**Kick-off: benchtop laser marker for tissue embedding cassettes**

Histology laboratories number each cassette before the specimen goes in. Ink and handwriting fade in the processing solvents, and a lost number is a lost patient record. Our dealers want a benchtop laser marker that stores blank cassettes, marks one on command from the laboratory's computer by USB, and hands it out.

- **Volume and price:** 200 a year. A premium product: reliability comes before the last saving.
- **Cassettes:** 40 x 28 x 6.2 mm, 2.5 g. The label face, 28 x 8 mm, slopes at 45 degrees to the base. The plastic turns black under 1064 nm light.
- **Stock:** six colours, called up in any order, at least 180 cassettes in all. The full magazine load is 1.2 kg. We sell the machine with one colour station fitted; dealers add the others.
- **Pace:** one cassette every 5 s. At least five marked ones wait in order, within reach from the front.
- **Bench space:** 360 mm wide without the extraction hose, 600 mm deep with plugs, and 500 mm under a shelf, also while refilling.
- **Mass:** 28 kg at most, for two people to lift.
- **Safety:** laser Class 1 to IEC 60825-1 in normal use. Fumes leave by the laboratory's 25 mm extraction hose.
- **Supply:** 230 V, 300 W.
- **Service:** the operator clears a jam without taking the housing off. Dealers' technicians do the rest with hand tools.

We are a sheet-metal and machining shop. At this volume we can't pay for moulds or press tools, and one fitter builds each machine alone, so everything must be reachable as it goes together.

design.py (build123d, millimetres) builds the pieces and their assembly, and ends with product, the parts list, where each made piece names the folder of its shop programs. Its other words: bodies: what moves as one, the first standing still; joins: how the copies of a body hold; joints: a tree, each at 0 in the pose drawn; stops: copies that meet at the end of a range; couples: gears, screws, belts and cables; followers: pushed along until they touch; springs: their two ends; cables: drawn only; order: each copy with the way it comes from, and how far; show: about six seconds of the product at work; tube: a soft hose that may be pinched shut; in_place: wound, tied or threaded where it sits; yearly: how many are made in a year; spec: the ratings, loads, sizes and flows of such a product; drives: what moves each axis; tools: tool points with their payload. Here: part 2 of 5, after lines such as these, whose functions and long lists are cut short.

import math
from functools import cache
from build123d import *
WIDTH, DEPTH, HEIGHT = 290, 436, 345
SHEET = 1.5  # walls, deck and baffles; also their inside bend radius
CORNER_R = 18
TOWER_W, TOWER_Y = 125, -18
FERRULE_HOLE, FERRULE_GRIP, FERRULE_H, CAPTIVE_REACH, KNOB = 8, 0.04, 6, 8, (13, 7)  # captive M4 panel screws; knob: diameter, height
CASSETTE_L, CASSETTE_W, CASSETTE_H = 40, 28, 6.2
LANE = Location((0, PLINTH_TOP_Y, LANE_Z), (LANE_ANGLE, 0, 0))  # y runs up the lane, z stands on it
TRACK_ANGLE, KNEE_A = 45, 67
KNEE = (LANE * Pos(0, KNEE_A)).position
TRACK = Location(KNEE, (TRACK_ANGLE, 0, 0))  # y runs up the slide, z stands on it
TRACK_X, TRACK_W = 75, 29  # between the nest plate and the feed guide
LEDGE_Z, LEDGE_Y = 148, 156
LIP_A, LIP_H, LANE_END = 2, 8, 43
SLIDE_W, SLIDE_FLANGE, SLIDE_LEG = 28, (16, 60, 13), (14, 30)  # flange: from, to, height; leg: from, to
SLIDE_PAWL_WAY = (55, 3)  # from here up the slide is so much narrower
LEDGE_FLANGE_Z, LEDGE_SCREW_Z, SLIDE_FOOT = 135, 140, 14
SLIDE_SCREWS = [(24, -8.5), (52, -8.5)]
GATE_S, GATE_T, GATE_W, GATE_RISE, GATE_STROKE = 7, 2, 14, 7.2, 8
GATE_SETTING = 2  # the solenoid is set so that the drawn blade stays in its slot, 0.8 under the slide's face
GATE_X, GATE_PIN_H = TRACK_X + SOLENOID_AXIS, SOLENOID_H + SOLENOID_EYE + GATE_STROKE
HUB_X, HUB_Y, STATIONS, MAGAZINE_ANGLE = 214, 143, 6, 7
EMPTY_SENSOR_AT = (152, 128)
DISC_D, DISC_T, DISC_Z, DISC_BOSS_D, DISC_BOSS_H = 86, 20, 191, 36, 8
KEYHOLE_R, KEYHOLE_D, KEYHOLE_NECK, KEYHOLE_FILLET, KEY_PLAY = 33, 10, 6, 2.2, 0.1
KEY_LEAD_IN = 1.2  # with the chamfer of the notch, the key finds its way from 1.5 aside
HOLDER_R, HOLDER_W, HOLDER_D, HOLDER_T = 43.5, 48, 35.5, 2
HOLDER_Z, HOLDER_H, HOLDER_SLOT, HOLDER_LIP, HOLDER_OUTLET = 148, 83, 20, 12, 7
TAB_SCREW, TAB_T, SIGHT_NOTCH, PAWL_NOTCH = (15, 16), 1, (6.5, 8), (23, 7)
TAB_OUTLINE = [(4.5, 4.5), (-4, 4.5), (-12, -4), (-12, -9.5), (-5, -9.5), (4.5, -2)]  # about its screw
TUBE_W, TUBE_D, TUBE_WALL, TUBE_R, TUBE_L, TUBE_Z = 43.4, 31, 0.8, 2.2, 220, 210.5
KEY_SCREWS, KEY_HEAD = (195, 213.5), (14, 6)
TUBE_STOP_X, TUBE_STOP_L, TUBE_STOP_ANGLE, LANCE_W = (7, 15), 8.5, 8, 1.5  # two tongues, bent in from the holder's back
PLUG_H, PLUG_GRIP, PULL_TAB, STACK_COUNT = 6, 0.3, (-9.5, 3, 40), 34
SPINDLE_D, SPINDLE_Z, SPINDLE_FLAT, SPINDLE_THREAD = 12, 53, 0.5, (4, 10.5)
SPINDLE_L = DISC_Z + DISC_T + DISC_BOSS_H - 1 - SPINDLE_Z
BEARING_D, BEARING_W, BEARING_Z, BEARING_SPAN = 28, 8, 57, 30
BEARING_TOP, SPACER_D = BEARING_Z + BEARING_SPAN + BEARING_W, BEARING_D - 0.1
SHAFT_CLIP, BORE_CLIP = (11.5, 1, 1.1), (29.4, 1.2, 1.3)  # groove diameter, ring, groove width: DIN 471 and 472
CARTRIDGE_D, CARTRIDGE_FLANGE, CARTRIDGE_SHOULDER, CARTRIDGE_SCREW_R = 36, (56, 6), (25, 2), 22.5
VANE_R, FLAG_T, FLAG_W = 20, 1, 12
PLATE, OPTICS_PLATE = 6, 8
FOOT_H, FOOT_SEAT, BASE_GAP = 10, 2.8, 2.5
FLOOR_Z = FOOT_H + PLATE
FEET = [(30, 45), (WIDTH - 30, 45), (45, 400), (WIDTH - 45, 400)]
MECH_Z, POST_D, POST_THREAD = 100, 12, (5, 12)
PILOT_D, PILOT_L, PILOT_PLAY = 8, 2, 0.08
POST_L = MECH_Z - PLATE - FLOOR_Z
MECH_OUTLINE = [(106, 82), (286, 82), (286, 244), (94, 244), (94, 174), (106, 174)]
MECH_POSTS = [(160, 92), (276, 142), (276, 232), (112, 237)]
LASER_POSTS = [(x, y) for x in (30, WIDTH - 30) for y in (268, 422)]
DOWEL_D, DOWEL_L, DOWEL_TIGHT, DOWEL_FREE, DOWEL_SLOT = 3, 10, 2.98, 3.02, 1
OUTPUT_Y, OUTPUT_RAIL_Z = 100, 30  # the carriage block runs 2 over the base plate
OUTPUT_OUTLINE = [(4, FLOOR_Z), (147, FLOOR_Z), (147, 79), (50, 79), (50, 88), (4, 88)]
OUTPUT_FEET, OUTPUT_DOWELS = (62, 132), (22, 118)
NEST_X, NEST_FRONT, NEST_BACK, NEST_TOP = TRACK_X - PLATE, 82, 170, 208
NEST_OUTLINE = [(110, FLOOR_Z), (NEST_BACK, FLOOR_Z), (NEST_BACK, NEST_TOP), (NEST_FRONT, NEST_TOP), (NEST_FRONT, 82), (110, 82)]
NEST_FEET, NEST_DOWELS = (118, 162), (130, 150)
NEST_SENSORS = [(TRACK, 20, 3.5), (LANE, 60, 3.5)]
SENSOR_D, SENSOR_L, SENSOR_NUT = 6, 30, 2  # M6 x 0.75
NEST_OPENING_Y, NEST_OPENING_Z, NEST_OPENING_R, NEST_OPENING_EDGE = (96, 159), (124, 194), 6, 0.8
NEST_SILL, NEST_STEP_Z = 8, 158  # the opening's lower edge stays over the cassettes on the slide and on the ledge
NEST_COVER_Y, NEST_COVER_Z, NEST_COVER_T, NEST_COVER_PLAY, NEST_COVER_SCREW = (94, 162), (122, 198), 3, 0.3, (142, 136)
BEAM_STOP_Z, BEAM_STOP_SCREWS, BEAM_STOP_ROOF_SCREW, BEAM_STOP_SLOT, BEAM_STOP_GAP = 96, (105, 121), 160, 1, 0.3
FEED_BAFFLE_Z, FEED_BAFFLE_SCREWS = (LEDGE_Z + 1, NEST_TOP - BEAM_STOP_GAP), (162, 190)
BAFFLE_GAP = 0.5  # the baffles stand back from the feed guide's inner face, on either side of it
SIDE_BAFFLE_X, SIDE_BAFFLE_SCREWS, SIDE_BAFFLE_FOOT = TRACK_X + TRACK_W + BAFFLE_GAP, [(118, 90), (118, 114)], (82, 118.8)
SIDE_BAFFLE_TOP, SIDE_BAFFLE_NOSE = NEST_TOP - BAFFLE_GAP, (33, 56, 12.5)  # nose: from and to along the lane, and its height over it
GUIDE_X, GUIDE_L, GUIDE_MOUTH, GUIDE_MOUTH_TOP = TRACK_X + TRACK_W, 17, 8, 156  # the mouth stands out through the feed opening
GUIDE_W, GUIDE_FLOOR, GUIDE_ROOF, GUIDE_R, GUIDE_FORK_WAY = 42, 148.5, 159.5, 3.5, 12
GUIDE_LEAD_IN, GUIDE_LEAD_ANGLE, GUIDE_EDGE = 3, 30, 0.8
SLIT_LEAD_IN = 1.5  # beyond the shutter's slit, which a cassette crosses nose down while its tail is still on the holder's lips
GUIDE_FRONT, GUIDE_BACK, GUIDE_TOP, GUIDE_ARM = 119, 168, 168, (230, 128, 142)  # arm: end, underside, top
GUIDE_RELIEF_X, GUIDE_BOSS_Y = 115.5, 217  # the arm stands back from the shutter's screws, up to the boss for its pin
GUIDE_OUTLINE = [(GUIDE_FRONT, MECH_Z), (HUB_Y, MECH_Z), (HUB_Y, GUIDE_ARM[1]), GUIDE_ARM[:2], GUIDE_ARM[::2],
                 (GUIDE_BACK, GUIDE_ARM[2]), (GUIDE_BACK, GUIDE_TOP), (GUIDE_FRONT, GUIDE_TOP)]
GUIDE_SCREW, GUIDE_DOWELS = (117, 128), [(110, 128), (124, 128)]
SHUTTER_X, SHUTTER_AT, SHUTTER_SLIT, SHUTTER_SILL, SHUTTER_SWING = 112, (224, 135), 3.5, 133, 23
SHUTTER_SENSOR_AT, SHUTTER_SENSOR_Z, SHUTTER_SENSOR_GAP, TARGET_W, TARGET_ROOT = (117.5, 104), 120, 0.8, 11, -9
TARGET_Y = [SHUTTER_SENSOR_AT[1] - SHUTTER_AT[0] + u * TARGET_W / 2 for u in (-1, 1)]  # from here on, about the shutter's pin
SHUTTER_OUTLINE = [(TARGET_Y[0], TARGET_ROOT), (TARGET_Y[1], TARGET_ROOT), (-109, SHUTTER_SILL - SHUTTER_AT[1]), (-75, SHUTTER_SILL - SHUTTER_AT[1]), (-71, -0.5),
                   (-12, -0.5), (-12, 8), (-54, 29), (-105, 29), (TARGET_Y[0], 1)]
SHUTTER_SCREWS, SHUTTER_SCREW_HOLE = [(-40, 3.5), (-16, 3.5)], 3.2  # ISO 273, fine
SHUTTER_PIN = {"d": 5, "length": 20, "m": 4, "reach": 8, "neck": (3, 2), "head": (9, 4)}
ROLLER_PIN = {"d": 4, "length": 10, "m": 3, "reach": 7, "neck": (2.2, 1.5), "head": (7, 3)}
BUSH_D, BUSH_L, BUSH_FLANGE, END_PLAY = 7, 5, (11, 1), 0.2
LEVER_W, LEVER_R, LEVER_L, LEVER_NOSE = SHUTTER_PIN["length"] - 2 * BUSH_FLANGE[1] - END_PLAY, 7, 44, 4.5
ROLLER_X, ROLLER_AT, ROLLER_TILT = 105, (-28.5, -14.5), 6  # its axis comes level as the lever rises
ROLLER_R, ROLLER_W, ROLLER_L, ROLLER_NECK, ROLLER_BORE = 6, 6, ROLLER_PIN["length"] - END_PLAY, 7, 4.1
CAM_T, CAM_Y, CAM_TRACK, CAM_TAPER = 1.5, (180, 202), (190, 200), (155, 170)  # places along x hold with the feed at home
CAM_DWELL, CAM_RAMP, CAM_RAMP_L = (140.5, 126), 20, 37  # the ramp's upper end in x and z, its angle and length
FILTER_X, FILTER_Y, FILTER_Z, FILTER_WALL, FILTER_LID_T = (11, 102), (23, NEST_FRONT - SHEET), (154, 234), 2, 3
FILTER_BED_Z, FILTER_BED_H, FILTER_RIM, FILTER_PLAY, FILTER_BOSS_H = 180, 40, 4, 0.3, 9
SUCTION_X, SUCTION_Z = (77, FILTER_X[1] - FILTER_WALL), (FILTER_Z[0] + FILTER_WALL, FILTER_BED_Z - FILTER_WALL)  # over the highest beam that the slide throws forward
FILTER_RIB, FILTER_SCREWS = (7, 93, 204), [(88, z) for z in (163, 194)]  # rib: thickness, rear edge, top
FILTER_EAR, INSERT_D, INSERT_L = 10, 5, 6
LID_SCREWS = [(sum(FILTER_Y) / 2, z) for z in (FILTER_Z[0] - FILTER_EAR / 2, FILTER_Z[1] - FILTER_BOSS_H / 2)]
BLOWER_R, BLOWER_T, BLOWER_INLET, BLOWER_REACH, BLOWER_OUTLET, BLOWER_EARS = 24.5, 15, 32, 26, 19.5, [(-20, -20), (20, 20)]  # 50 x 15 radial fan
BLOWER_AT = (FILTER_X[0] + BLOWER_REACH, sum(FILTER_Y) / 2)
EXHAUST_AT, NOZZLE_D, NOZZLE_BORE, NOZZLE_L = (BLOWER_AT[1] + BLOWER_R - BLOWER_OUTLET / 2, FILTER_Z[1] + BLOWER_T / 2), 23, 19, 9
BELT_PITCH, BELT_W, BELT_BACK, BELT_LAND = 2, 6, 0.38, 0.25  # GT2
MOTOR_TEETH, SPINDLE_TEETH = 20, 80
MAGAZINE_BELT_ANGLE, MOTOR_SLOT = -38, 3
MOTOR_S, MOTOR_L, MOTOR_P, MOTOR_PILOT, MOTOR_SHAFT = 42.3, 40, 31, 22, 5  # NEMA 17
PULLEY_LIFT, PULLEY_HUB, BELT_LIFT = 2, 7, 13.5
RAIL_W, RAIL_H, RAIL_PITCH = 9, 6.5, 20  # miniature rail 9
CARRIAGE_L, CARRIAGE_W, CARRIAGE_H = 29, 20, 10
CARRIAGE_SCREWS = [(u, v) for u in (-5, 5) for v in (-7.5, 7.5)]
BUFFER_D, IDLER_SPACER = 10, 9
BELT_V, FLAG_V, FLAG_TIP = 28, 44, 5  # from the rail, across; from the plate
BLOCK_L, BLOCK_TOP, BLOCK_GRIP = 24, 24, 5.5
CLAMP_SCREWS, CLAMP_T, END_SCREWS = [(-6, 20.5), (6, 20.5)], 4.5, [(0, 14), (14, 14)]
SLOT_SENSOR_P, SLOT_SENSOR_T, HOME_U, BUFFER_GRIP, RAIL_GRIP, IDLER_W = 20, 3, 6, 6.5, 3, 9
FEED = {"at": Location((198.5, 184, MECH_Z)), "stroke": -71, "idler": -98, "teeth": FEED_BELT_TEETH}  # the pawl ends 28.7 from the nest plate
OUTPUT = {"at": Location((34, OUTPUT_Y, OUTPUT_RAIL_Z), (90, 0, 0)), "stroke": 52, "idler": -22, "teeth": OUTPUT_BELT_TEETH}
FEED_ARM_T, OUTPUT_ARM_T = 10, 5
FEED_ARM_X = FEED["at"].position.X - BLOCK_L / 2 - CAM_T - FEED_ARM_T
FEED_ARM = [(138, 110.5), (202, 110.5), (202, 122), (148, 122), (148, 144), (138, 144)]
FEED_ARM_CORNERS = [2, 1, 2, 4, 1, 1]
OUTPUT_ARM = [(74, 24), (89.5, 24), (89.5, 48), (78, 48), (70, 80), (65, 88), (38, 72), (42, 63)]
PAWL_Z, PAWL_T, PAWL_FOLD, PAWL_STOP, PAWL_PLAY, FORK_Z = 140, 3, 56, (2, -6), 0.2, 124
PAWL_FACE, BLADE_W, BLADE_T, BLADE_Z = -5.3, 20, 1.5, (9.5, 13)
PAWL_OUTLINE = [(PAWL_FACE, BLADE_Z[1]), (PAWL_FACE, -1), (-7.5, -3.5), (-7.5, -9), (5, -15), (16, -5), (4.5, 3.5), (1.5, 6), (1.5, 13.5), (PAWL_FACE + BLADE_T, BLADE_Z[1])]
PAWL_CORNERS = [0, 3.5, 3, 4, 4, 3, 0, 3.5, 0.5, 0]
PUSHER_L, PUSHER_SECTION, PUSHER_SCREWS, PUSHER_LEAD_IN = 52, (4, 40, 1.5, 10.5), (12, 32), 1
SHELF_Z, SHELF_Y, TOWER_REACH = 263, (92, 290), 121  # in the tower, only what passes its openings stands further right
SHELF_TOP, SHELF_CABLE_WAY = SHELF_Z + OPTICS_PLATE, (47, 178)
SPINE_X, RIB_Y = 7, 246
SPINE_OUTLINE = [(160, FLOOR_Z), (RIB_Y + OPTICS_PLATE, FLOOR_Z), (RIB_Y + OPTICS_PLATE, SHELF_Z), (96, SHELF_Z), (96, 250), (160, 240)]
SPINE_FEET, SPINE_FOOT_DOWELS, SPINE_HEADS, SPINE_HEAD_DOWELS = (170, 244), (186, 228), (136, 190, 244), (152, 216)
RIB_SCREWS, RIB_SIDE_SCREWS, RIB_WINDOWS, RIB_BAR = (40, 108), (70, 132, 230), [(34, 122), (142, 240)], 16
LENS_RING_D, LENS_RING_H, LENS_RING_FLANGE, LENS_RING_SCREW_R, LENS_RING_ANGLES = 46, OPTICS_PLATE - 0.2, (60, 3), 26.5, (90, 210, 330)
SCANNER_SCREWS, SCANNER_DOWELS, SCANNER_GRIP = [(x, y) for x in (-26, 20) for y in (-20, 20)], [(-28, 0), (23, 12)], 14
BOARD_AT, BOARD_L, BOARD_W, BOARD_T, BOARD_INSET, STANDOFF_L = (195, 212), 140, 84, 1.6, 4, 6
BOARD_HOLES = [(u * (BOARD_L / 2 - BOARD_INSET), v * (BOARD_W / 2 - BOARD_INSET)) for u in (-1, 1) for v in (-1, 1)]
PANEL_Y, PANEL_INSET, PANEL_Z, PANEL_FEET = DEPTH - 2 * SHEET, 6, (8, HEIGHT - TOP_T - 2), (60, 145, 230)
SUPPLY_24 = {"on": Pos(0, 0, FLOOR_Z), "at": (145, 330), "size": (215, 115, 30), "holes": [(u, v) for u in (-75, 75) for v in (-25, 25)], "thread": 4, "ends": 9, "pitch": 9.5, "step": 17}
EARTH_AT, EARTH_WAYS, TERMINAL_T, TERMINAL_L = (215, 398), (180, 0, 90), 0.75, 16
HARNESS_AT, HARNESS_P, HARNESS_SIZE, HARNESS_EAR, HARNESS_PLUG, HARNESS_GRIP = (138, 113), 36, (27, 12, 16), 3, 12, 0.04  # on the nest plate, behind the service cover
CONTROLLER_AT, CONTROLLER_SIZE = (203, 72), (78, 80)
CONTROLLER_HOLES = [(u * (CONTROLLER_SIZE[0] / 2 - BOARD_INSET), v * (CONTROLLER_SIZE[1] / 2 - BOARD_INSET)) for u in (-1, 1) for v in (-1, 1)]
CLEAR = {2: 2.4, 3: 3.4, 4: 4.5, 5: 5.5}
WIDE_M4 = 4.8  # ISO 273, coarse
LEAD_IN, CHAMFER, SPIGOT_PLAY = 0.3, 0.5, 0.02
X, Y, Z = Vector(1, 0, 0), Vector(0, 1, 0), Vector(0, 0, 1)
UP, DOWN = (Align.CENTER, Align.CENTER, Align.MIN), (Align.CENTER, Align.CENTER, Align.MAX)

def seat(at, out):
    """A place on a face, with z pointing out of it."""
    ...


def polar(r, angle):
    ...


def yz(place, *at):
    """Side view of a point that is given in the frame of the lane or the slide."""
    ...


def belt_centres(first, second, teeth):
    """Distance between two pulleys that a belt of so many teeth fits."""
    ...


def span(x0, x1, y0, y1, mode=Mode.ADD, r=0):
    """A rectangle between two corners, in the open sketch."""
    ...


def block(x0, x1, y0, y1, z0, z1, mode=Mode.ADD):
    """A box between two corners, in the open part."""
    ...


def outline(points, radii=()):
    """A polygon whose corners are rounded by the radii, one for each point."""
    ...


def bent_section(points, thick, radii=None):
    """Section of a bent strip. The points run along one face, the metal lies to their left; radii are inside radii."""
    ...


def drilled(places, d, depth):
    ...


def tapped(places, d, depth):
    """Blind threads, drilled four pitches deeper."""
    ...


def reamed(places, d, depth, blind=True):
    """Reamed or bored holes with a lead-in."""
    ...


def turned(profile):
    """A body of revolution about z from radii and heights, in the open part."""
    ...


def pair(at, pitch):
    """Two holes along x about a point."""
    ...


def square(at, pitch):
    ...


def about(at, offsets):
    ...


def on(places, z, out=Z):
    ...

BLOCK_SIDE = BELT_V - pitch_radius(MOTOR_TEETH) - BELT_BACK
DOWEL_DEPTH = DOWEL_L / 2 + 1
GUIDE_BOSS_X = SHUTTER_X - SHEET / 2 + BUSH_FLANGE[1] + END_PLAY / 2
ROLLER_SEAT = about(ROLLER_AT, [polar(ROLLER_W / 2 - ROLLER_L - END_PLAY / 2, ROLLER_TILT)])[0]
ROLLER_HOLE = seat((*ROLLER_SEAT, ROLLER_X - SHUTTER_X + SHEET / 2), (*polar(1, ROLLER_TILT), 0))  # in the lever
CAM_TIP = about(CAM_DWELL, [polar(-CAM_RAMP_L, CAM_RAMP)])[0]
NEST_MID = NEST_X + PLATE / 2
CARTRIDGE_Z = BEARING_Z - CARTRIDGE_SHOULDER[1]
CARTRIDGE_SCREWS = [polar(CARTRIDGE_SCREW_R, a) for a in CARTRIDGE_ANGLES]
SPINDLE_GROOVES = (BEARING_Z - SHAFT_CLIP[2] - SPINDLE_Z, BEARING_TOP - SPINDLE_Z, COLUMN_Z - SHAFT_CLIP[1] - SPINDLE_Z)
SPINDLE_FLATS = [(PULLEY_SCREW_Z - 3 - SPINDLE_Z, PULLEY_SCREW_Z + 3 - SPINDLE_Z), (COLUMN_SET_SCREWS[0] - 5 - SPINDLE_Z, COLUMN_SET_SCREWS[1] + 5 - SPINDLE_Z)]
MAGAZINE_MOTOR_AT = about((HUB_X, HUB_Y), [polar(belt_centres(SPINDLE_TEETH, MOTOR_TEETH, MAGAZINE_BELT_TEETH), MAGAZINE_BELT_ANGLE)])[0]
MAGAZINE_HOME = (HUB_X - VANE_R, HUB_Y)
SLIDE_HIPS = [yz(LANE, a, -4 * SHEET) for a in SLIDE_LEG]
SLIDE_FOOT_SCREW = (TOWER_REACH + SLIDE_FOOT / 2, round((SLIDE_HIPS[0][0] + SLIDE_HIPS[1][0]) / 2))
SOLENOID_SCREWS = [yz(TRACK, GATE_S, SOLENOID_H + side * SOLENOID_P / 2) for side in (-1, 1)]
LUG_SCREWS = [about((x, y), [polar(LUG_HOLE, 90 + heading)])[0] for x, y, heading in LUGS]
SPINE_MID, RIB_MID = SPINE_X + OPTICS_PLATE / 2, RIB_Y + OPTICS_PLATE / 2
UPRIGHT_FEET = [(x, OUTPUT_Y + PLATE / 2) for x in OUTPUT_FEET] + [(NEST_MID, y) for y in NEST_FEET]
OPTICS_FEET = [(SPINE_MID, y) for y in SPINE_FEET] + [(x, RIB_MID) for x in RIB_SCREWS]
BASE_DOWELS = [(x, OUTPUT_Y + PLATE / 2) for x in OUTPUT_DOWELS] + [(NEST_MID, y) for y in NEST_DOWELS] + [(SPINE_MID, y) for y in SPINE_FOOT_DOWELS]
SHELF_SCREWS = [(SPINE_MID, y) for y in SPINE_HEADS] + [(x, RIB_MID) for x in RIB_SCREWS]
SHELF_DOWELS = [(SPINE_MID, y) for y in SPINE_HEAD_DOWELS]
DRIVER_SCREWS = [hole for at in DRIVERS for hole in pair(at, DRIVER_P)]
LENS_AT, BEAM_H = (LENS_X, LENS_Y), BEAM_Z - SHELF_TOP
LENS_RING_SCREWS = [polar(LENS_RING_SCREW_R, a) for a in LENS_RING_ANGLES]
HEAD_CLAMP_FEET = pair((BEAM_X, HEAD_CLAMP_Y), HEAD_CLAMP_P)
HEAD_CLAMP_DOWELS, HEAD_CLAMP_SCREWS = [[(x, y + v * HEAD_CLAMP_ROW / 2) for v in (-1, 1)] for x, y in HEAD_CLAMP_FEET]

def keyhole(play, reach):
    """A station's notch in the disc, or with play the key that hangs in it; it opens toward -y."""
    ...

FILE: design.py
def make_holder():
    """A bent channel with a viewing slot. The tube stands on two tongues; the stack stands on two lips and leaves under the front flanges."""
    w, back, front, bend = HOLDER_W / 2, -HOLDER_R, -HOLDER_R - HOLDER_D, 2 * HOLDER_T
    plan = [(HOLDER_SLOT / 2, front), (w, front), (w, back), (-w, back), (-w, front), (-HOLDER_SLOT / 2, front)]
    outlet, (x0, x1), (rise, reach) = HOLDER_T + HOLDER_OUTLET, TUBE_STOP_X, polar(TUBE_STOP_L, TUBE_STOP_ANGLE)
    tip = TUBE_Z - HOLDER_Z + ((HOLDER_D - TUBE_D) / 2 - reach) * reach / rise
    root = tip - rise - LANCE_W
    with BuildPart() as holder:
        with BuildSketch(Plane.XY.offset(bend)):
            add(bent_section(plan, HOLDER_T))
        extrude(amount=HOLDER_H - bend)
        block(-w, w, front, front + bend + HOLDER_T, 0, outlet, Mode.SUBTRACT)
        with BuildSketch(Plane.XZ.offset(-front)):
            add(bent_section([(w - HOLDER_LIP, 0), (w, 0), (w, outlet - HOLDER_T)], HOLDER_T))
            mirror(about=Plane.YZ)
        extrude(amount=bend + HOLDER_T - HOLDER_D)
        with BuildSketch():
            sight = EMPTY_SENSOR_AT[0] - HUB_X  # the empty sensor looks past this lip
            span(0, w - HOLDER_LIP + SIGHT_NOTCH[0], sight - SIGHT_NOTCH[1] / 2, sight + SIGHT_NOTCH[1] / 2, r=1)
        extrude(amount=HOLDER_T, mode=Mode.SUBTRACT)
        with BuildSketch(Plane.XZ.offset(-back)):
            span(-PAWL_NOTCH[0] / 2, PAWL_NOTCH[0] / 2, 0, PAWL_NOTCH[1], r=1)  # the pawl's way
            for side in (-1, 1):
                span(side * (x0 - LANCE_W), side * (x1 + LANCE_W), root, tip + LANCE_W)
        extrude(amount=HOLDER_T, mode=Mode.SUBTRACT)
        with BuildSketch(Plane.YZ.offset(x0), Plane.YZ.offset(-x1)):
            add(bent_section([(back, root), (back, tip - rise), (back - reach, tip)], HOLDER_T))
        extrude(amount=x1 - x0)
        with Locations(*[seat((0, back - HOLDER_T, z - HOLDER_Z), -Y) for z in KEY_SCREWS]):
            CounterSinkHole(CLEAR[3] / 2, 6.72 / 2, HOLDER_T, 90)  # ISO 10642 M3, flush in the cassettes' way
        with BuildSketch(Plane.XZ.offset(-front)):
            with Locations((-HOLDER_SLOT / 2, HOLDER_H), (HOLDER_SLOT / 2, HOLDER_H)):
                RegularPolygon(3, 4)
            with Locations(TAB_SCREW):
                Circle(3 / 2)
        extrude(amount=-HOLDER_T, mode=Mode.SUBTRACT)
    return holder.part


def make_holder_key():
    """It drops into a notch of the disc and hangs by its head"""
    with BuildPart() as key:
        with BuildSketch():
            add(keyhole(KEY_PLAY, HOLDER_R))
        extrude(amount=DISC_T)
        chamfer(key.edges().group_by(Axis.Z)[0], KEY_LEAD_IN)
        with BuildSketch(Plane.XY.offset(DISC_T)):
            span(-KEY_HEAD[0] / 2, KEY_HEAD[0] / 2, -HOLDER_R, KEY_HEAD[0] / 2 - KEYHOLE_R, r=2)
        extrude(amount=KEY_HEAD[1])
        tapped([seat((0, -HOLDER_R, z - DISC_Z), -Y) for z in KEY_SCREWS], 3, 7.5)
    return key.part


def make_outlet_tab():
    """A soft flap that keeps the lowest cassette in the holder while the magazine turns, and yields to the feed at 0.2 N.
    Its tongue leans to the middle, so that it drags within the width of the pawl's blade."""
    with BuildPart() as tab:
        with BuildSketch():
            add(outline(TAB_OUTLINE, [3, 3, 3, 1, 1, 3]))
            Circle(CLEAR[3] / 2, mode=Mode.SUBTRACT)
        extrude(amount=TAB_T)
    return tab.part


def make_tube():
    with BuildPart() as tube:
        with BuildSketch():
            RectangleRounded(TUBE_W, TUBE_D, TUBE_R)
            RectangleRounded(TUBE_W - 2 * TUBE_WALL, TUBE_D - 2 * TUBE_WALL, TUBE_R - TUBE_WALL, mode=Mode.SUBTRACT)
        extrude(amount=TUBE_L)
    return tube.part


def make_tube_plug():
    """It comes with the stack. Its tab stands outside the tube, in the holder's slot, and draws it out through the outlet before work."""
    (x0, x1, height), wall, front, strap = PULL_TAB, TUBE_WALL - PLUG_GRIP, -TUBE_D / 2 - 0.1, 0.5
    with BuildPart() as plug:
        with BuildSketch():
            RectangleRounded(TUBE_W - 2 * wall, TUBE_D - 2 * wall, TUBE_R - wall)
        extrude(amount=PLUG_H)
        Box(TUBE_W - 5, TUBE_D - 5, PLUG_H - 1.5, align=UP, mode=Mode.SUBTRACT)
        block(x0, x1, front, 2.5 - TUBE_D / 2, -strap, 0)
        block(x0, x1, front - strap, front, -strap, height)
    return plug.part


def cassettes(count):
    """Cassettes one on another, with the 45 degree label face toward -x."""
    l, tip = CASSETTE_L / 2, 0.4
    with BuildPart() as stack:
        with BuildSketch(Plane.XZ):
            with Locations(*[(0, k * CASSETTE_H) for k in range(count)]):
                Polygon((-l, 0), (l - 1.5, 0), (l, 1.5), (l, CASSETTE_H), (CASSETTE_H - tip - l, CASSETTE_H), (-l, tip), align=None)
        extrude(amount=CASSETTE_W / 2, both=True)
        with Locations((3, 0, count * CASSETTE_H)):
            Box(30, CASSETTE_W - 2, CASSETTE_H - 1, align=DOWN, mode=Mode.SUBTRACT)
            with GridLocations(9.5, 4, 3, 6):
                Box(8, 1, CASSETTE_H, align=DOWN, mode=Mode.SUBTRACT)
    return stack.part


def make_cassette_stack():
    return cassettes(STACK_COUNT)


def make_cassette():
    return cassettes(1)


# ---------------------------------------------------------------- Spindle

def make_spindle():
    """The flats take the set screws of pulley and column. It is ground to j5 for its bearings, and drawn at the nominal size"""
    r, (groove_d, _, groove_w), c = SPINDLE_D / 2, SHAFT_CLIP, CHAMFER
    profile = [(0, 0), (r - c, 0), (r, c)]
    for z in SPINDLE_GROOVES:
        profile += [(r, z), (groove_d / 2, z), (groove_d / 2, z + groove_w), (r, z + groove_w)]
    with BuildPart() as spindle:
        turned(profile + [(r, SPINDLE_L - c), (r - c, SPINDLE_L), (0, SPINDLE_L)])
        for z0, z1 in SPINDLE_FLATS:
            block(-r, r, r - SPINDLE_FLAT, r, z0, z1, Mode.SUBTRACT)
        tapped([seat((0, 0, 0), -Z)], *SPINDLE_THREAD)
    return spindle.part


def make_bearing_housing():
    """Both outer rings lie in one H7 bore, between its shoulder and a DIN 472 circlip."""
    (flange_d, flange_t), (shoulder_d, shoulder_t), (groove_d, _, groove_w) = CARTRIDGE_FLANGE, CARTRIDGE_SHOULDER, BORE_CLIP
    r, bore, c = (CARTRIDGE_D - SPIGOT_PLAY) / 2, BEARING_D / 2, CHAMFER
    top, groove = MECH_Z - CARTRIDGE_Z, BEARING_TOP - CARTRIDGE_Z
    face = top - PLATE
    outside = [(shoulder_d / 2, 0), (r - c, 0), (r, c), (r, face - flange_t), (flange_d / 2, face - flange_t), (flange_d / 2, face), (r, face), (r, top - c), (r - c, top)]
    inside = [(bore + c, top), (bore, top - c), (bore, groove + groove_w), (groove_d / 2, groove + groove_w), (groove_d / 2, groove), (bore, groove),
              (bore, shoulder_t), (shoulder_d / 2, shoulder_t)]
    with BuildPart() as housing:
        turned(outside + inside)
        drilled(on(CARTRIDGE_SCREWS, face), CLEAR[4], flange_t)
    return housing.part


def make_bearing_spacer():
    r, bore, length = SPACER_D / 2, CARTRIDGE_SHOULDER[0] / 2, BEARING_SPAN - BEARING_W
    with BuildPart() as spacer:
        turned([(bore, 0), (r - LEAD_IN, 0), (r, LEAD_IN), (r, length - LEAD_IN), (r - LEAD_IN, length), (bore, length)])
    return spacer.part


def make_magazine_flag():
    """Clamped under the spindle, it passes the slot sensor when the loaded station faces the tower."""
    with BuildPart() as flag:
        with BuildSketch(Plane.YZ):
            add(bent_section([(FLAG_W / 2, 0), (-VANE_R - FLAG_T / 2, 0), (-VANE_R - FLAG_T / 2, FLOOR_Z + FLAG_TIP - SPINDLE_Z)], FLAG_T))
        extrude(amount=FLAG_W / 2, both=True)
        drilled(on([(0, 0)], 0), CLEAR[4], FLAG_T)
    return flag.part


# ---------------------------------------------------------------- Frame

def rail_holes(axis):
    count = int((abs(axis["stroke"]) + CARRIAGE_L - 10) // RAIL_PITCH) + 1
    return [(axis["stroke"] / 2 + (k - (count - 1) / 2) * RAIL_PITCH, 0) for k in range(count)]


def buffer_holes(axis):
    """The first stops the carriage at home."""
    reach = math.copysign((CARRIAGE_L + BUFFER_D) / 2, axis["stroke"])
    return [(-reach, 0), (axis["stroke"] + reach, 0)]


def motor_u(axis):
    return axis["idler"] + belt_centres(MOTOR_TEETH, MOTOR_TEETH, axis["teeth"])


def motor_slots(at):
    """A NEMA 17 face that slides along x to tighten its belt; the motor comes from below."""
    with BuildSketch() as slots:
        with Locations(at):
            SlotCenterToCenter(MOTOR_SLOT, MOTOR_PILOT + 0.2)
        with Locations(*square(at, MOTOR_P)):
            SlotCenterToCenter(MOTOR_SLOT, CLEAR[3])
    extrude(slots.sketch, PLATE, mode=Mode.SUBTRACT)


def axis_holes(axis, at):
    """What a pusher axis needs of its plate."""
    sensor = [(HOME_U, FLAG_V + v * SLOT_SENSOR_P / 2) for v in (-1, 1)]
    drilled(on(about(at, rail_holes(axis) + buffer_holes(axis) + sensor), PLATE), 3, PLATE)
    drilled(on(about(at, [(axis["idler"], BELT_V)]), PLATE), 5, PLATE)
    motor_slots((at[0] + motor_u(axis), at[1] + BELT_V))


def edge_holes(places, y, out, thick):
    """Places on the edge of an upright plate."""
    return [seat((x, y, thick / 2), out) for x in places]


def dowel_seats(dowels, thick, side=Z):
    """A reamed hole and a slot for each pair of dowels, whose pitch may so be 0.5 out."""
    for first, second in zip(dowels[::2], dowels[1::2]):
        reamed(on([first], thick * (side == Z), side), DOWEL_FREE, thick, blind=False)
        with BuildSketch() as slot:
            with Locations(second):
                SlotCenterToCenter(DOWEL_SLOT, DOWEL_FREE, rotation=90 * (first[0] == second[0]))
        extrude(slot.sketch, thick, mode=Mode.SUBTRACT)


def pilot_seats(z, side):
    drilled(on(MECH_POSTS, z, side), CLEAR[5], PLATE)
    drilled(on(MECH_POSTS, z, side), PILOT_D, PILOT_L + 0.5)


def make_base_plate():
    inset = SHEET + BASE_GAP
    plan = [(inset, inset), (WIDTH - inset, inset), (WIDTH - inset, PANEL_Y), (inset, PANEL_Y)]
    with BuildPart() as plate:
        with BuildSketch():
            add(outline(plan, [CORNER_R - inset, CORNER_R - inset, 4, 4]))
        extrude(amount=PLATE)
        pilot_seats(PLATE, Z)
        drilled(on(LASER_POSTS, PLATE), CLEAR[5], PLATE)
        drilled(on(LUG_SCREWS, PLATE), WIDE_M4, PLATE)
        drilled(on(OPTICS_FEET + about(SUPPLY_24["at"], SUPPLY_24["holes"]), PLATE), CLEAR[4], PLATE)
        drilled(on(UPRIGHT_FEET, PLATE), CLEAR[3], PLATE)
        drilled(on(FEET + [EARTH_AT, SLIDE_FOOT_SCREW], PLATE), 4, PLATE)
        drilled(on(about(BOARD_AT, BOARD_HOLES) + pair(MAGAZINE_HOME, SLOT_SENSOR_P), PLATE), 3, PLATE)
        dowel_seats(BASE_DOWELS, PLATE)
        tapped(edge_holes(PANEL_FEET, PANEL_Y, Y, PLATE), 3, 8)
    return plate.part


def make_post():
    r, c = POST_D / 2, CHAMFER
    with BuildPart() as post:
        turned([(0, 0), (r - c, 0), (r, c), (r, POST_L - c), (r - c, POST_L), (0, POST_L)])
        tapped([seat((0, 0, 0), -Z), seat((0, 0, POST_L), Z)], *POST_THREAD)
    return post.part


def make_pilot_post():
    """Its spigots place the mechanism plate over the base plate."""
    r, pilot, c, top = POST_D / 2, (PILOT_D - PILOT_PLAY) / 2, LEAD_IN, POST_L + PILOT_L
    half = [(0, -PILOT_L), (pilot - c, -PILOT_L), (pilot, c - PILOT_L), (pilot, 0), (r, 0)]
    with BuildPart() as post:
        turned(half + [(x, POST_L - z) for x, z in half[::-1]])
        tapped([seat((0, 0, -PILOT_L), -Z), seat((0, 0, top), Z)], POST_THREAD[0], POST_THREAD[1] + PILOT_L)
    return post.part


def make_mechanism_plate():
    """It carries the spindle, the magazine's drive, the feed axis, the feed guide and two sensors."""
    with BuildPart() as plate:
        with BuildSketch():
            add(outline(MECH_OUTLINE, [4, 4, 4, 4, 4, 6]))
        extrude(amount=PLATE)
        reamed(on([(HUB_X, HUB_Y)], 0, -Z), CARTRIDGE_D, PLATE, blind=False)
        drilled(on(about((HUB_X, HUB_Y), CARTRIDGE_SCREWS), PLATE), 4, PLATE)
        motor_slots(MAGAZINE_MOTOR_AT)
        axis_holes(FEED, (FEED["at"].position.X, FEED["at"].position.Y))
        pilot_seats(0, -Z)
        drilled(on([GUIDE_SCREW], PLATE), CLEAR[4], PLATE)
        dowel_seats(GUIDE_DOWELS, PLATE, -Z)
        drilled(on(SIDE_BAFFLE_SCREWS, PLATE), 3, PLATE)
        drilled(on([EMPTY_SENSOR_AT, SHUTTER_SENSOR_AT], PLATE), SENSOR_D, PLATE)
    return plate.part


def make_output_plate():
    with BuildPart() as plate:
        with BuildSketch():
            add(outline(OUTPUT_OUTLINE, [0, 0, 3, 5.5, 3, 3]))
        extrude(amount=PLATE)
        axis_holes(OUTPUT, (OUTPUT["at"].position.X, OUTPUT_RAIL_Z))
        tapped(edge_holes(OUTPUT_FEET, FLOOR_Z, -Y, PLATE), 3, 7)
        reamed(edge_holes(OUTPUT_DOWELS, FLOOR_Z, -Y, PLATE), DOWEL_TIGHT, DOWEL_DEPTH)
    return plate.part


def nest_opening(play=0):
    """The way to a jammed cassette, or with play the plug that fills it."""
    (y0, y1), (z0, z1), (y, z) = NEST_OPENING_Y, NEST_OPENING_Z, yz(TRACK, 0, NEST_SILL)
    sill = [(y + (height - z) / math.tan(math.radians(TRACK_ANGLE)), height) for height in (z0, NEST_STEP_Z)]
    with BuildSketch() as shape:
        add(outline([(y0, z0), *sill, (y1, NEST_STEP_Z), (y1, z1), (y0, z1)], 6 * [NEST_OPENING_R]))
        if play:
            offset(amount=-play)
    return shape.sketch


def make_nest_plate():
    """The left wall of the slide; it carries the gate, two sensors, the nest's roof and cover, the fume filter and the socket for the housing's wiring."""
    with BuildPart() as plate:
        with BuildSketch():
            add(outline(NEST_OUTLINE, [0, 0, 2, 2, 2, 6]))
            add(nest_opening(), mode=Mode.SUBTRACT)
        extrude(amount=PLATE)
        chamfer(plate.faces().sort_by(Axis.Z)[-1].inner_wires()[0].edges(), NEST_OPENING_EDGE)
        with BuildSketch():
            with Locations(*SOLENOID_SCREWS):
                SlotCenterToCenter(GATE_SETTING, CLEAR[3], rotation=TRACK_ANGLE + 90)
        extrude(amount=PLATE, mode=Mode.SUBTRACT)
        drilled(on([yz(*at) for at in NEST_SENSORS], PLATE), SENSOR_D, PLATE)
        drilled(on(FILTER_SCREWS + [NEST_COVER_SCREW], PLATE), 4, PLATE)
        drilled(on([yz(TRACK, *at) for at in SLIDE_SCREWS] + pair(HARNESS_AT, HARNESS_P), PLATE), 3, PLATE)
        tapped(edge_holes(NEST_FEET, FLOOR_Z, -Y, PLATE), 3, 7)
        reamed(edge_holes(NEST_DOWELS, FLOOR_Z, -Y, PLATE), DOWEL_TIGHT, DOWEL_DEPTH)
        tapped([seat((NEST_FRONT, z, PLATE / 2), -X) for z in BEAM_STOP_SCREWS] + [seat((NEST_BACK, z, PLATE / 2), X) for z in (*FEED_BAFFLE_SCREWS, LEDGE_SCREW_Z)]
               + edge_holes([BEAM_STOP_ROOF_SCREW], NEST_TOP, Y, PLATE), 3, 6)
    return plate.part

def make_nest_cover():
    """It comes off by one captive screw, to clear a jam or wipe the slide. Its plug carries the wall on, so that a tipping cassette finds no edge."""
    with BuildPart() as cover:
        extrude(nest_opening(NEST_COVER_PLAY), PLATE)
        chamfer(cover.edges().group_by(Axis.Z)[-1], NEST_OPENING_EDGE)
        with BuildSketch():
            span(*NEST_COVER_Y, *NEST_COVER_Z, r=NEST_OPENING_R)
        extrude(amount=-NEST_COVER_T)
        reamed(on([NEST_COVER_SCREW], -NEST_COVER_T, -Z), FERRULE_HOLE, NEST_COVER_T, blind=False)
    return cover.part


def make_optics_spine():
    """It holds up the shelf and cools the two mirror drivers."""
    with BuildPart() as plate:
        with BuildSketch():
            add(outline(SPINE_OUTLINE, [0, 0, 0, 0, 6, 12]))
        extrude(amount=OPTICS_PLATE)
        drilled(on(about(CONTROLLER_AT, CONTROLLER_HOLES) + DRIVER_SCREWS, OPTICS_PLATE), 3, OPTICS_PLATE)
        drilled(on([(RIB_MID, z) for z in RIB_SIDE_SCREWS], OPTICS_PLATE), CLEAR[4], OPTICS_PLATE)
        tapped(edge_holes(SPINE_FEET, FLOOR_Z, -Y, OPTICS_PLATE) + edge_holes(SPINE_HEADS, SHELF_Z, Y, OPTICS_PLATE), 4, 11.5)
        reamed(edge_holes(SPINE_FOOT_DOWELS, FLOOR_Z, -Y, OPTICS_PLATE) + edge_holes(SPINE_HEAD_DOWELS, SHELF_Z, Y, OPTICS_PLATE), DOWEL_TIGHT, DOWEL_DEPTH)
    return plate.part


def make_optics_rib():
    """The looms pass through its windows."""
    left = SPINE_X + OPTICS_PLATE
    with BuildPart() as plate:
        with BuildSketch():
            span(left, TOWER_REACH, FLOOR_Z, SHELF_Z)
            for z0, z1 in RIB_WINDOWS:
                span(left + RIB_BAR, TOWER_REACH - RIB_BAR, z0, z1, Mode.SUBTRACT, 10)
        extrude(amount=OPTICS_PLATE)
        tapped(edge_holes(RIB_SCREWS, FLOOR_Z, -Y, OPTICS_PLATE) + edge_holes(RIB_SCREWS, SHELF_Z, Y, OPTICS_PLATE), 4, 11.5)
        tapped([seat((left, z, OPTICS_PLATE / 2), -X) for z in RIB_SIDE_SCREWS], 4, 9.5)
    return plate.part


def make_optics_shelf():
    with BuildPart() as plate:
        with BuildSketch():
            span(SPINE_X, TOWER_REACH, *SHELF_Y, r=4)
            with Locations(SHELF_CABLE_WAY):
                SlotOverall(30, 16, rotation=90, mode=Mode.SUBTRACT)
        extrude(amount=OPTICS_PLATE)
        reamed(on([LENS_AT], 0, -Z), LENS_RING_D, OPTICS_PLATE, blind=False)
        dowel_seats(SHELF_DOWELS + HEAD_CLAMP_DOWELS, OPTICS_PLATE, -Z)
        reamed(on(about(LENS_AT, SCANNER_DOWELS), 0, -Z), DOWEL_TIGHT, OPTICS_PLATE, blind=False)
        drilled(on(SHELF_SCREWS + HEAD_CLAMP_FEET, OPTICS_PLATE), CLEAR[4], OPTICS_PLATE)
        drilled(on(about(LENS_AT, SCANNER_SCREWS), OPTICS_PLATE), 4, OPTICS_PLATE)
        drilled(on(about(LENS_AT, LENS_RING_SCREWS), OPTICS_PLATE), 3, OPTICS_PLATE)
    return plate.part


# ---------------------------------------------------------------- Fume filter

def make_filter_holder():
    """It lies against the front of the beam stop, and hangs on the nest plate by its rib. Fume comes in below the cartridge, and leaves to the fan above it.
    The cartridge slides out to the left."""
    (x0, x1), (y0, y1), (z0, z1), w, (rib_t, rib_y, rib_z), (ear_y, _) = FILTER_X, FILTER_Y, FILTER_Z, FILTER_WALL, FILTER_RIB, LID_SCREWS[0]
    bed_top = FILTER_BED_Z + FILTER_BED_H
    with BuildPart() as holder:
        block(x0, x1, y0, y1, z0, z1)
        block(NEST_X - rib_t, NEST_X, y1, rib_y, z0, rib_z)
        block(NEST_X - 2.5, NEST_X, y1, NEST_FRONT + 0.5, z0, rib_z, Mode.SUBTRACT)  # for the beam stop's edge
        for low, high in (SUCTION_Z, (FILTER_BED_Z, bed_top), (bed_top + w, z1 - w)):
            block(x0, x1 - w, y0 + w, y1 - w, low, high, Mode.SUBTRACT)
        block(x0 + FILTER_RIM, x1 - w - FILTER_RIM, y0 + w + FILTER_RIM, y1 - w - FILTER_RIM, z0 + w, z1 - w, Mode.SUBTRACT)
        for low, high in ((z0 - FILTER_EAR, z0), (z1 - FILTER_BOSS_H, z1)):  # bosses for the lid's screws, and for the fan's
            block(x0, x0 + FILTER_EAR, ear_y - FILTER_EAR / 2, ear_y + FILTER_EAR / 2, low, high)
        with Locations(*on(about(BLOWER_AT, BLOWER_EARS), z1)):
            Cylinder(FILTER_EAR / 2, FILTER_BOSS_H, align=DOWN)
        block(*SUCTION_X, y1 - w, y1, *SUCTION_Z, Mode.SUBTRACT)
        drilled([seat((NEST_X, *at), X) for at in FILTER_SCREWS], CLEAR[4], rib_t)
        drilled(on([BLOWER_AT], z1), BLOWER_INLET, w)
        drilled(on(about(BLOWER_AT, BLOWER_EARS), z1) + [seat((x0, *at), -X) for at in LID_SCREWS], INSERT_D, INSERT_L)
    return holder.part


def make_filter_lid():
    """It shuts the filter in, and its nozzle blows the cleaned air into the hose stub. The foam tape on its face is left out"""
    with BuildPart() as lid:
        with BuildSketch():
            span(*FILTER_Y, *FILTER_Z)
            with Locations(EXHAUST_AT):
                Circle(NOZZLE_D / 2 + 2)
            with Locations((LID_SCREWS[0][0], FILTER_Z[0])):
                SlotCenterToCenter(FILTER_EAR, FILTER_EAR, rotation=90)
        extrude(amount=-FILTER_LID_T)
        with Locations(EXHAUST_AT):
            Cylinder(NOZZLE_D / 2, NOZZLE_L, align=DOWN)
        drilled(on([EXHAUST_AT], 0), NOZZLE_BORE, NOZZLE_L)
        drilled(on(LID_SCREWS, 0), CLEAR[4], FILTER_LID_T)
    return lid.part


# ---------------------------------------------------------------- Pushers

def make_carriage_block():
    """The belt is clamped on its side; one end takes the arm, the other the flag."""
    with BuildPart() as body:
        with BuildSketch(Plane.XY.offset(CARRIAGE_H)):
            span(-BLOCK_L / 2, BLOCK_L / 2, -CARRIAGE_W / 2 - 2, BLOCK_SIDE, r=1)
        extrude(amount=BLOCK_TOP - CARRIAGE_H)
        with Locations(*on(CARRIAGE_SCREWS, BLOCK_TOP)):
            CounterBoreHole(CLEAR[3] / 2, 3, BLOCK_TOP - CARRIAGE_H - BLOCK_GRIP)
        tapped([seat((u, BLOCK_SIDE, w), Y) for u, w in CLAMP_SCREWS], 3, 6.5)
        tapped([seat((side * BLOCK_L / 2, v, w), X * side) for v, w in END_SCREWS for side in (-1, 1)], 3, 8)
    return body.part


def make_pusher_flag():
    """It bridges the belt and dips into the slot sensor at home."""
    u, clear = BLOCK_L / 2, BELT_LIFT + BELT_W / 2 + 1
    with BuildPart() as flag:
        with BuildSketch(Plane.XY.offset(FLAG_TIP)):
            add(bent_section([(u + FLAG_T, -4), (u + FLAG_T, FLAG_V + FLAG_T / 2), (u + FLAG_T - FLAG_W, FLAG_V + FLAG_T / 2)], FLAG_T))
        extrude(amount=BLOCK_TOP - FLAG_TIP)
        block(u - 2, u + 2, BLOCK_SIDE - 2, FLAG_V + 2, 0, clear, Mode.SUBTRACT)
        block(u - 2, u + 2, -CARRIAGE_W, FLAG_V, 0, CARRIAGE_H + 0.5, Mode.SUBTRACT)
        drilled([seat((u + FLAG_T, v, w), X) for v, w in END_SCREWS], CLEAR[3], FLAG_T)
    return flag.part


def arm_screws(axis):
    """Where an arm meets its carriage block, in y and z."""
    return [yz(axis["at"], v, w) for v, w in END_SCREWS]


def fork_slot():
    gap = PAWL_T / 2 + PAWL_PLAY
    with BuildSketch() as slot:
        with Locations((HUB_Y, PAWL_Z)):
            SlotOverall(2 * (PAWL_Z - FORK_Z), 2 * gap, rotation=90)
    return slot.sketch


def make_feed_arm():
    """Its fork stands up through the deck and carries the pawl on two dowels."""
    with BuildPart() as arm:
        with BuildSketch():
            add(outline(FEED_ARM, FEED_ARM_CORNERS))
            add(fork_slot(), mode=Mode.SUBTRACT)
            with Locations(*arm_screws(FEED)):
                Circle(CLEAR[3] / 2, mode=Mode.SUBTRACT)
        extrude(amount=FEED_ARM_T)
        reamed([seat((HUB_Y - DOWEL_L / 2, PAWL_Z + z, FEED_ARM_T / 2 + x), -X) for x, z in ((0, 0), PAWL_STOP)], DOWEL_TIGHT, DOWEL_L, blind=False)
    return arm.part


def pawl_slot(pin):
    radius, start = math.hypot(*PAWL_STOP), math.degrees(math.atan2(PAWL_STOP[1], PAWL_STOP[0]))
    slack = math.degrees(PAWL_PLAY / radius)
    with BuildSketch() as slot:
        SlotArc(CenterArc((0, 0), radius, start - PAWL_FOLD + slack, PAWL_FOLD - 2 * slack), pin + 2 * PAWL_PLAY)
    return slot.sketch


def make_feed_pawl():
    """It stands against its stop pin to push, and its wide blade keeps the cassette square; the stack drops on it behind the pivot.
    On the way back it folds under the next cassette; at home it is clear of it, and its tail rights it."""
    with BuildPart() as pawl:
        with BuildSketch():
            add(outline(PAWL_OUTLINE, PAWL_CORNERS))
            Circle(DOWEL_D / 2 + 0.025, mode=Mode.SUBTRACT)
            add(pawl_slot(DOWEL_D), mode=Mode.SUBTRACT)
        extrude(amount=PAWL_T / 2, both=True)
        block(PAWL_FACE, PAWL_FACE + BLADE_T, *BLADE_Z, -BLADE_W / 2, BLADE_W / 2)
    return pawl.part


def make_shutter_cam():
    """Clamped between the feed's block and arm, it runs under the shutter's roller: it lifts the shutter before the cassette comes, and holds it up until the pawl is back."""
    root, low, (x0, x1) = FEED_ARM_X + FEED_ARM_T + CAM_T, FEED_ARM[0][1], CAM_TAPER
    with BuildPart() as cam:
        with BuildSketch(Plane.XZ.offset(-CAM_Y[1])):
            add(bent_section([(root, low), (root, CAM_DWELL[1]), CAM_DWELL, CAM_TIP], CAM_T))
        extrude(amount=CAM_Y[1] - CAM_Y[0])
        with BuildSketch():
            for edge, track in zip(CAM_Y, CAM_TRACK):  # the track passes between the lever's nose and the idler
                add(outline([(0, edge), (x1, edge), (x0, track), (0, track)]))
        extrude(amount=HEIGHT, mode=Mode.SUBTRACT)
        drilled([seat((root, *at), X) for at in arm_screws(FEED)], CLEAR[3], CAM_T)
    return cam.part


def pusher_screws():
    return [yz(LANE, a, sum(PUSHER_SECTION[2:]) / 2) for a in PUSHER_SCREWS]


def make_output_arm():
    with BuildPart() as arm:
        with BuildSketch():
            add(outline(OUTPUT_ARM, [3, 1, 1, 5, 3, 3, 3, 6]))
            with Locations(*arm_screws(OUTPUT), *pusher_screws()):
                Circle(CLEAR[3] / 2, mode=Mode.SUBTRACT)
        extrude(amount=OUTPUT_ARM_T)
    return arm.part


def make_pusher_block():
    """It sweeps the lane; while it is out, its uphill side holds back the next cassette."""
    a0, a1, h0, h1 = PUSHER_SECTION
    with BuildPart() as pusher:
        with BuildSketch(Plane.XY.offset(h0)):
            add(outline([(0, a0), (PUSHER_L, a0), (PUSHER_L, a1), (0, a1)], [2, 3, 3, 2]))
        extrude(amount=h1 - h0)
        chamfer(pusher.edges().group_by(Axis.Z)[0], PUSHER_LEAD_IN)
        tapped([seat((0, a, (h0 + h1) / 2), -X) for a in PUSHER_SCREWS], 3, 8)
    return pusher.part


# ---------------------------------------------------------------- Feed guide, shutter, slide, gate and light baffles

def guide_channel():
    """The cassette's way, with a relief for each of its lower edges."""
    left, right = HUB_Y - GUIDE_W / 2, HUB_Y + GUIDE_W / 2
    with BuildSketch() as channel:
        add(outline([(left, GUIDE_FLOOR), (right, GUIDE_FLOOR), (right, GUIDE_ROOF), (left, GUIDE_ROOF)], [0, 0, GUIDE_R, GUIDE_R]))
        with Locations(*pair((HUB_Y, GUIDE_FLOOR), GUIDE_W - 2 * GUIDE_R)):
            Circle(GUIDE_R)
    return channel.sketch


def guide_section():
    with BuildSketch() as section:
        add(outline(GUIDE_OUTLINE, [0, 0, 0, 3, 3, GUIDE_R, 2, 2]))
        add(guide_channel(), mode=Mode.SUBTRACT)
        span(HUB_Y - GUIDE_FORK_WAY / 2, HUB_Y + GUIDE_FORK_WAY / 2, 0, GUIDE_FLOOR, Mode.SUBTRACT)
    return section.sketch


def make_feed_guide():
    """A tunnel from the holder to the slide: two ledges 1.5 below the holder's lips, two cheeks, a slit for the shutter and an arm for its pin."""
    length, slit = GUIDE_L + GUIDE_MOUTH, SHUTTER_X - GUIDE_X - SHUTTER_SLIT / 2
    with BuildPart() as guide:
        extrude(guide_section(), length)
        block(GUIDE_BACK, DEPTH, 0, HEIGHT, GUIDE_L, length, Mode.SUBTRACT)
        block(0, DEPTH, GUIDE_MOUTH_TOP, HEIGHT, GUIDE_L, length, Mode.SUBTRACT)
        extrude(Pos(0, 0, length - GUIDE_LEAD_IN) * guide_channel(), GUIDE_LEAD_IN, taper=-GUIDE_LEAD_ANGLE, mode=Mode.SUBTRACT)
        extrude(Pos(0, 0, GUIDE_EDGE) * guide_channel(), -GUIDE_EDGE, taper=-45, mode=Mode.SUBTRACT)
        block(0, GUIDE_BACK, SHUTTER_SILL, HEIGHT, slit, slit + SHUTTER_SLIT, Mode.SUBTRACT)
        extrude(Pos(0, 0, slit - SLIT_LEAD_IN) * guide_channel(), SLIT_LEAD_IN, taper=-GUIDE_LEAD_ANGLE, mode=Mode.SUBTRACT)
        block(GUIDE_BACK, DEPTH, 0, HEIGHT, 0, GUIDE_BOSS_X - GUIDE_X, Mode.SUBTRACT)
        block(GUIDE_BACK, GUIDE_BOSS_Y, 0, HEIGHT, 0, GUIDE_RELIEF_X - GUIDE_X, Mode.SUBTRACT)
        drilled(on([SHUTTER_AT], GUIDE_L), SHUTTER_PIN["m"], GUIDE_L)
        tapped([seat((GUIDE_SCREW[1], MECH_Z, GUIDE_SCREW[0] - GUIDE_X), -Y)], 4, 11.5)
        reamed([seat((y, MECH_Z, x - GUIDE_X), -Y) for x, y in GUIDE_DOWELS], DOWEL_TIGHT, DOWEL_DEPTH)
    return guide.part


def make_shutter():
    """It hangs free in the guide's slit, and falls shut across the tunnel by its weight. The flange at its far end covers the sensor
    that lets the laser fire; when the shutter rises, nothing but air lies over that sensor."""
    under = SHUTTER_SENSOR_Z + SHUTTER_SENSOR_GAP - SHUTTER_AT[1]
    with BuildPart() as shutter:
        with BuildSketch():
            add(outline(SHUTTER_OUTLINE, [0, 0, 2, 2, 2, 2, 2, 4, 2, 4]))
            with Locations(*SHUTTER_SCREWS):
                Circle(SHUTTER_SCREW_HOLE / 2, mode=Mode.SUBTRACT)
        extrude(amount=SHEET / 2, both=True)
        with BuildSketch(Plane.YZ.offset(TARGET_Y[0])):
            add(bent_section([(under, TOWER_REACH - SHUTTER_X), (under, -SHEET / 2), (TARGET_ROOT, -SHEET / 2)], SHEET))
        extrude(amount=TARGET_W)
    return shutter.part


def lever_outline():
    (y, z), lean = ROLLER_SEAT, math.tan(math.radians(ROLLER_TILT))
    foot, root = (y + LEVER_NOSE * lean, z - LEVER_NOSE), (y + (z + LEVER_R) * lean, -LEVER_R)
    with BuildSketch() as side:
        add(outline([(0, LEVER_R), (-LEVER_L, LEVER_R), (-LEVER_L, foot[1]), foot, root, (0, -LEVER_R)], [0, 1, 1, 1, 3.5]))
        Circle(LEVER_R)
    return side.sketch


def make_shutter_lever():
    """The shutter's hub. Its two bushes take the cam's side force, so that the blade bears none; its nose carries the roller."""
    with BuildPart() as lever:
        extrude(lever_outline(), -LEVER_W)
        reamed([seat((0, 0, 0), Z), seat((0, 0, -LEVER_W), -Z)], BUSH_D, LEVER_W, blind=False)
        tapped(on(SHUTTER_SCREWS, 0), 3, 8)
        drilled([ROLLER_HOLE], ROLLER_PIN["m"], LEVER_L / 2)
    return lever.part


def make_shutter_roller():
    """Its tread is part of a ball, so that it rolls true on the cam at every angle of the lever."""
    with BuildPart() as roller:
        with BuildSketch(Plane.XZ):
            with Locations((0, ROLLER_L - ROLLER_W / 2)):
                Circle(ROLLER_R)
            span(ROLLER_BORE / 2, ROLLER_R + 1, ROLLER_L - ROLLER_W, ROLLER_L, Mode.INTERSECT)
            span(ROLLER_BORE / 2, ROLLER_NECK / 2, 0, ROLLER_L)
        revolve(axis=Axis.Z)
    return roller.part


def make_slide():
    """Ledge, 45 degree nest and 30 degree lane from one blank. Two flanges are screwed to the nest plate, and the leg under the lane's exit to the base plate."""
    crest, back = (KNEE.Y + (LEDGE_Z - KNEE.Z) / math.tan(math.radians(TRACK_ANGLE)), LEDGE_Z), NEST_BACK + SHEET
    side = [(back, LEDGE_FLANGE_Z), (back, LEDGE_Z), crest, (KNEE.Y, KNEE.Z), yz(LANE, LIP_A), yz(LANE, LIP_A, LIP_H)]
    bend, relief, leg, ankle = 2 * SHEET, SHEET, TOWER_REACH - SHEET, FLOOR_Z + SLIDE_FOOT
    left, right, (s0, s1, flange_h), (a0, a1), ((y0, _), (y1, _)) = TRACK_X + bend, TRACK_X + SLIDE_W, SLIDE_FLANGE, SLIDE_LEG, SLIDE_HIPS
    with BuildPart() as slide:
        with BuildSketch(Plane.YZ.offset(TRACK_X)):
            add(bent_section(side, SHEET))
        extrude(amount=TOWER_REACH - TRACK_X)
        for x0, x1, end_y in ((0, left, LEDGE_Y), (right, WIDTH, DEPTH)):
            with Locations(LANE):
                block(x0, x1, LANE_END, KNEE_A + 10, -10, 10, Mode.SUBTRACT)
            block(x0, x1, KNEE.Y, end_y, 0, HEIGHT, Mode.SUBTRACT)
        with Locations(TRACK):
            block(right - SLIDE_PAWL_WAY[1], WIDTH, SLIDE_PAWL_WAY[0], DEPTH, -HEIGHT, 10, Mode.SUBTRACT)
        with Locations(LANE):
            block(TOWER_REACH - bend - relief, WIDTH, a0 - relief, a1 + relief, -10, 10, Mode.SUBTRACT)
        for place, start, stop, section in ((TRACK, s0, s1, [(left + 1, 0), (TRACK_X, 0), (TRACK_X, -flange_h)]),
                                            (LANE, a0, a1, [(TOWER_REACH, -2 * bend), (TOWER_REACH, 0), (right, 0)])):
            with BuildSketch(place * Plane.XZ.offset(-stop).location):
                add(bent_section(section, SHEET))
            extrude(amount=stop - start)
        with BuildSketch(Plane.YZ.offset(leg)):
            add(outline([*SLIDE_HIPS, (y1, ankle), (y0, ankle)]))
        extrude(amount=SHEET)
        with BuildSketch(Plane.XZ.offset(-y1)):
            add(bent_section([(leg, ankle), (leg, FLOOR_Z), (TOWER_REACH + SLIDE_FOOT, FLOOR_Z)], SHEET))
        extrude(amount=y1 - y0)
        drilled(on([SLIDE_FOOT_SCREW], FLOOR_Z + SHEET), WIDE_M4, SHEET)
        block(NEST_X - 2, TRACK_X, NEST_BACK, back, LEDGE_FLANGE_Z, 2 * LEDGE_SCREW_Z - LEDGE_FLANGE_Z - 1)
        with BuildSketch(TRACK * Pos(GATE_X, GATE_S)):
            RectangleRounded(GATE_W + 0.6, GATE_T + 0.6, 0.3)
        extrude(amount=-SHEET, mode=Mode.SUBTRACT)
        drilled([seat((TRACK_X, *yz(TRACK, *at)), -X) for at in SLIDE_SCREWS] + [seat((NEST_MID, back, LEDGE_SCREW_Z), Y)], CLEAR[3], SHEET)
    return slide.part


def make_gate_blade():
    """Its shoulders stop under the slide; its tail is pinned in the plunger's fork."""
    w, tail = GATE_W / 2, 4.5
    half = [(tail, GATE_PIN_H - 3.5), (tail, -9), (w + 3, -5), (w + 3, -SHEET), (w, -SHEET), (w, GATE_RISE)]
    radii = [1, 2, 1, 0, 0, 1]
    with BuildPart() as blade:
        with BuildSketch():
            add(outline(half + [(-x, h) for x, h in half[::-1]], radii + radii[::-1]))
            with Locations((0, GATE_PIN_H)):
                Circle(DOWEL_D / 2 + 0.15, mode=Mode.SUBTRACT)
        extrude(amount=GATE_T / 2, both=True)
    return blade.part


def make_side_baffle():
    """The right wall of the nest. It reaches over the lane and over the feed guide, and so stands between the beam and both openings."""
    (front, back), (a0, a1, h), root, over = SIDE_BAFFLE_FOOT, SIDE_BAFFLE_NOSE, MECH_Z + 3 * SHEET, GUIDE_TOP + 0.2
    nose, heel = yz(LANE, a0, h), yz(LANE, a1, h)
    wall = [nose, heel, (heel[0], root), (back, root), (back, over), (NEST_BACK + SHEET, over), (NEST_BACK + SHEET, SIDE_BAFFLE_TOP), (nose[0], SIDE_BAFFLE_TOP)]
    with BuildPart() as baffle:
        with BuildSketch(Plane.YZ.offset(SIDE_BAFFLE_X)):
            add(outline(wall, [2, 1, 1, 0, 0, 2, 1, 4]))
        extrude(amount=SHEET)
        with BuildSketch(Plane.XZ.offset(-back)):
            add(bent_section([(SIDE_BAFFLE_X, root), (SIDE_BAFFLE_X, MECH_Z), (TOWER_W, MECH_Z)], SHEET))
        extrude(amount=back - front)
        drilled(on(SIDE_BAFFLE_SCREWS, MECH_Z + SHEET), CLEAR[3], SHEET)
        drilled(on([SHUTTER_SENSOR_AT], MECH_Z + SHEET), SENSOR_D + 0.6, SHEET)
    return baffle.part


def make_feed_baffle():
    """It shuts the back of the nest against light and fume."""
    with BuildPart() as baffle:
        with BuildSketch():
            span(NEST_X - 2, GUIDE_X - BAFFLE_GAP, *FEED_BAFFLE_Z, r=2)
            with Locations(*[(NEST_MID, z) for z in FEED_BAFFLE_SCREWS]):
                Circle(CLEAR[3] / 2, mode=Mode.SUBTRACT)
        extrude(amount=-SHEET)
    return baffle.part
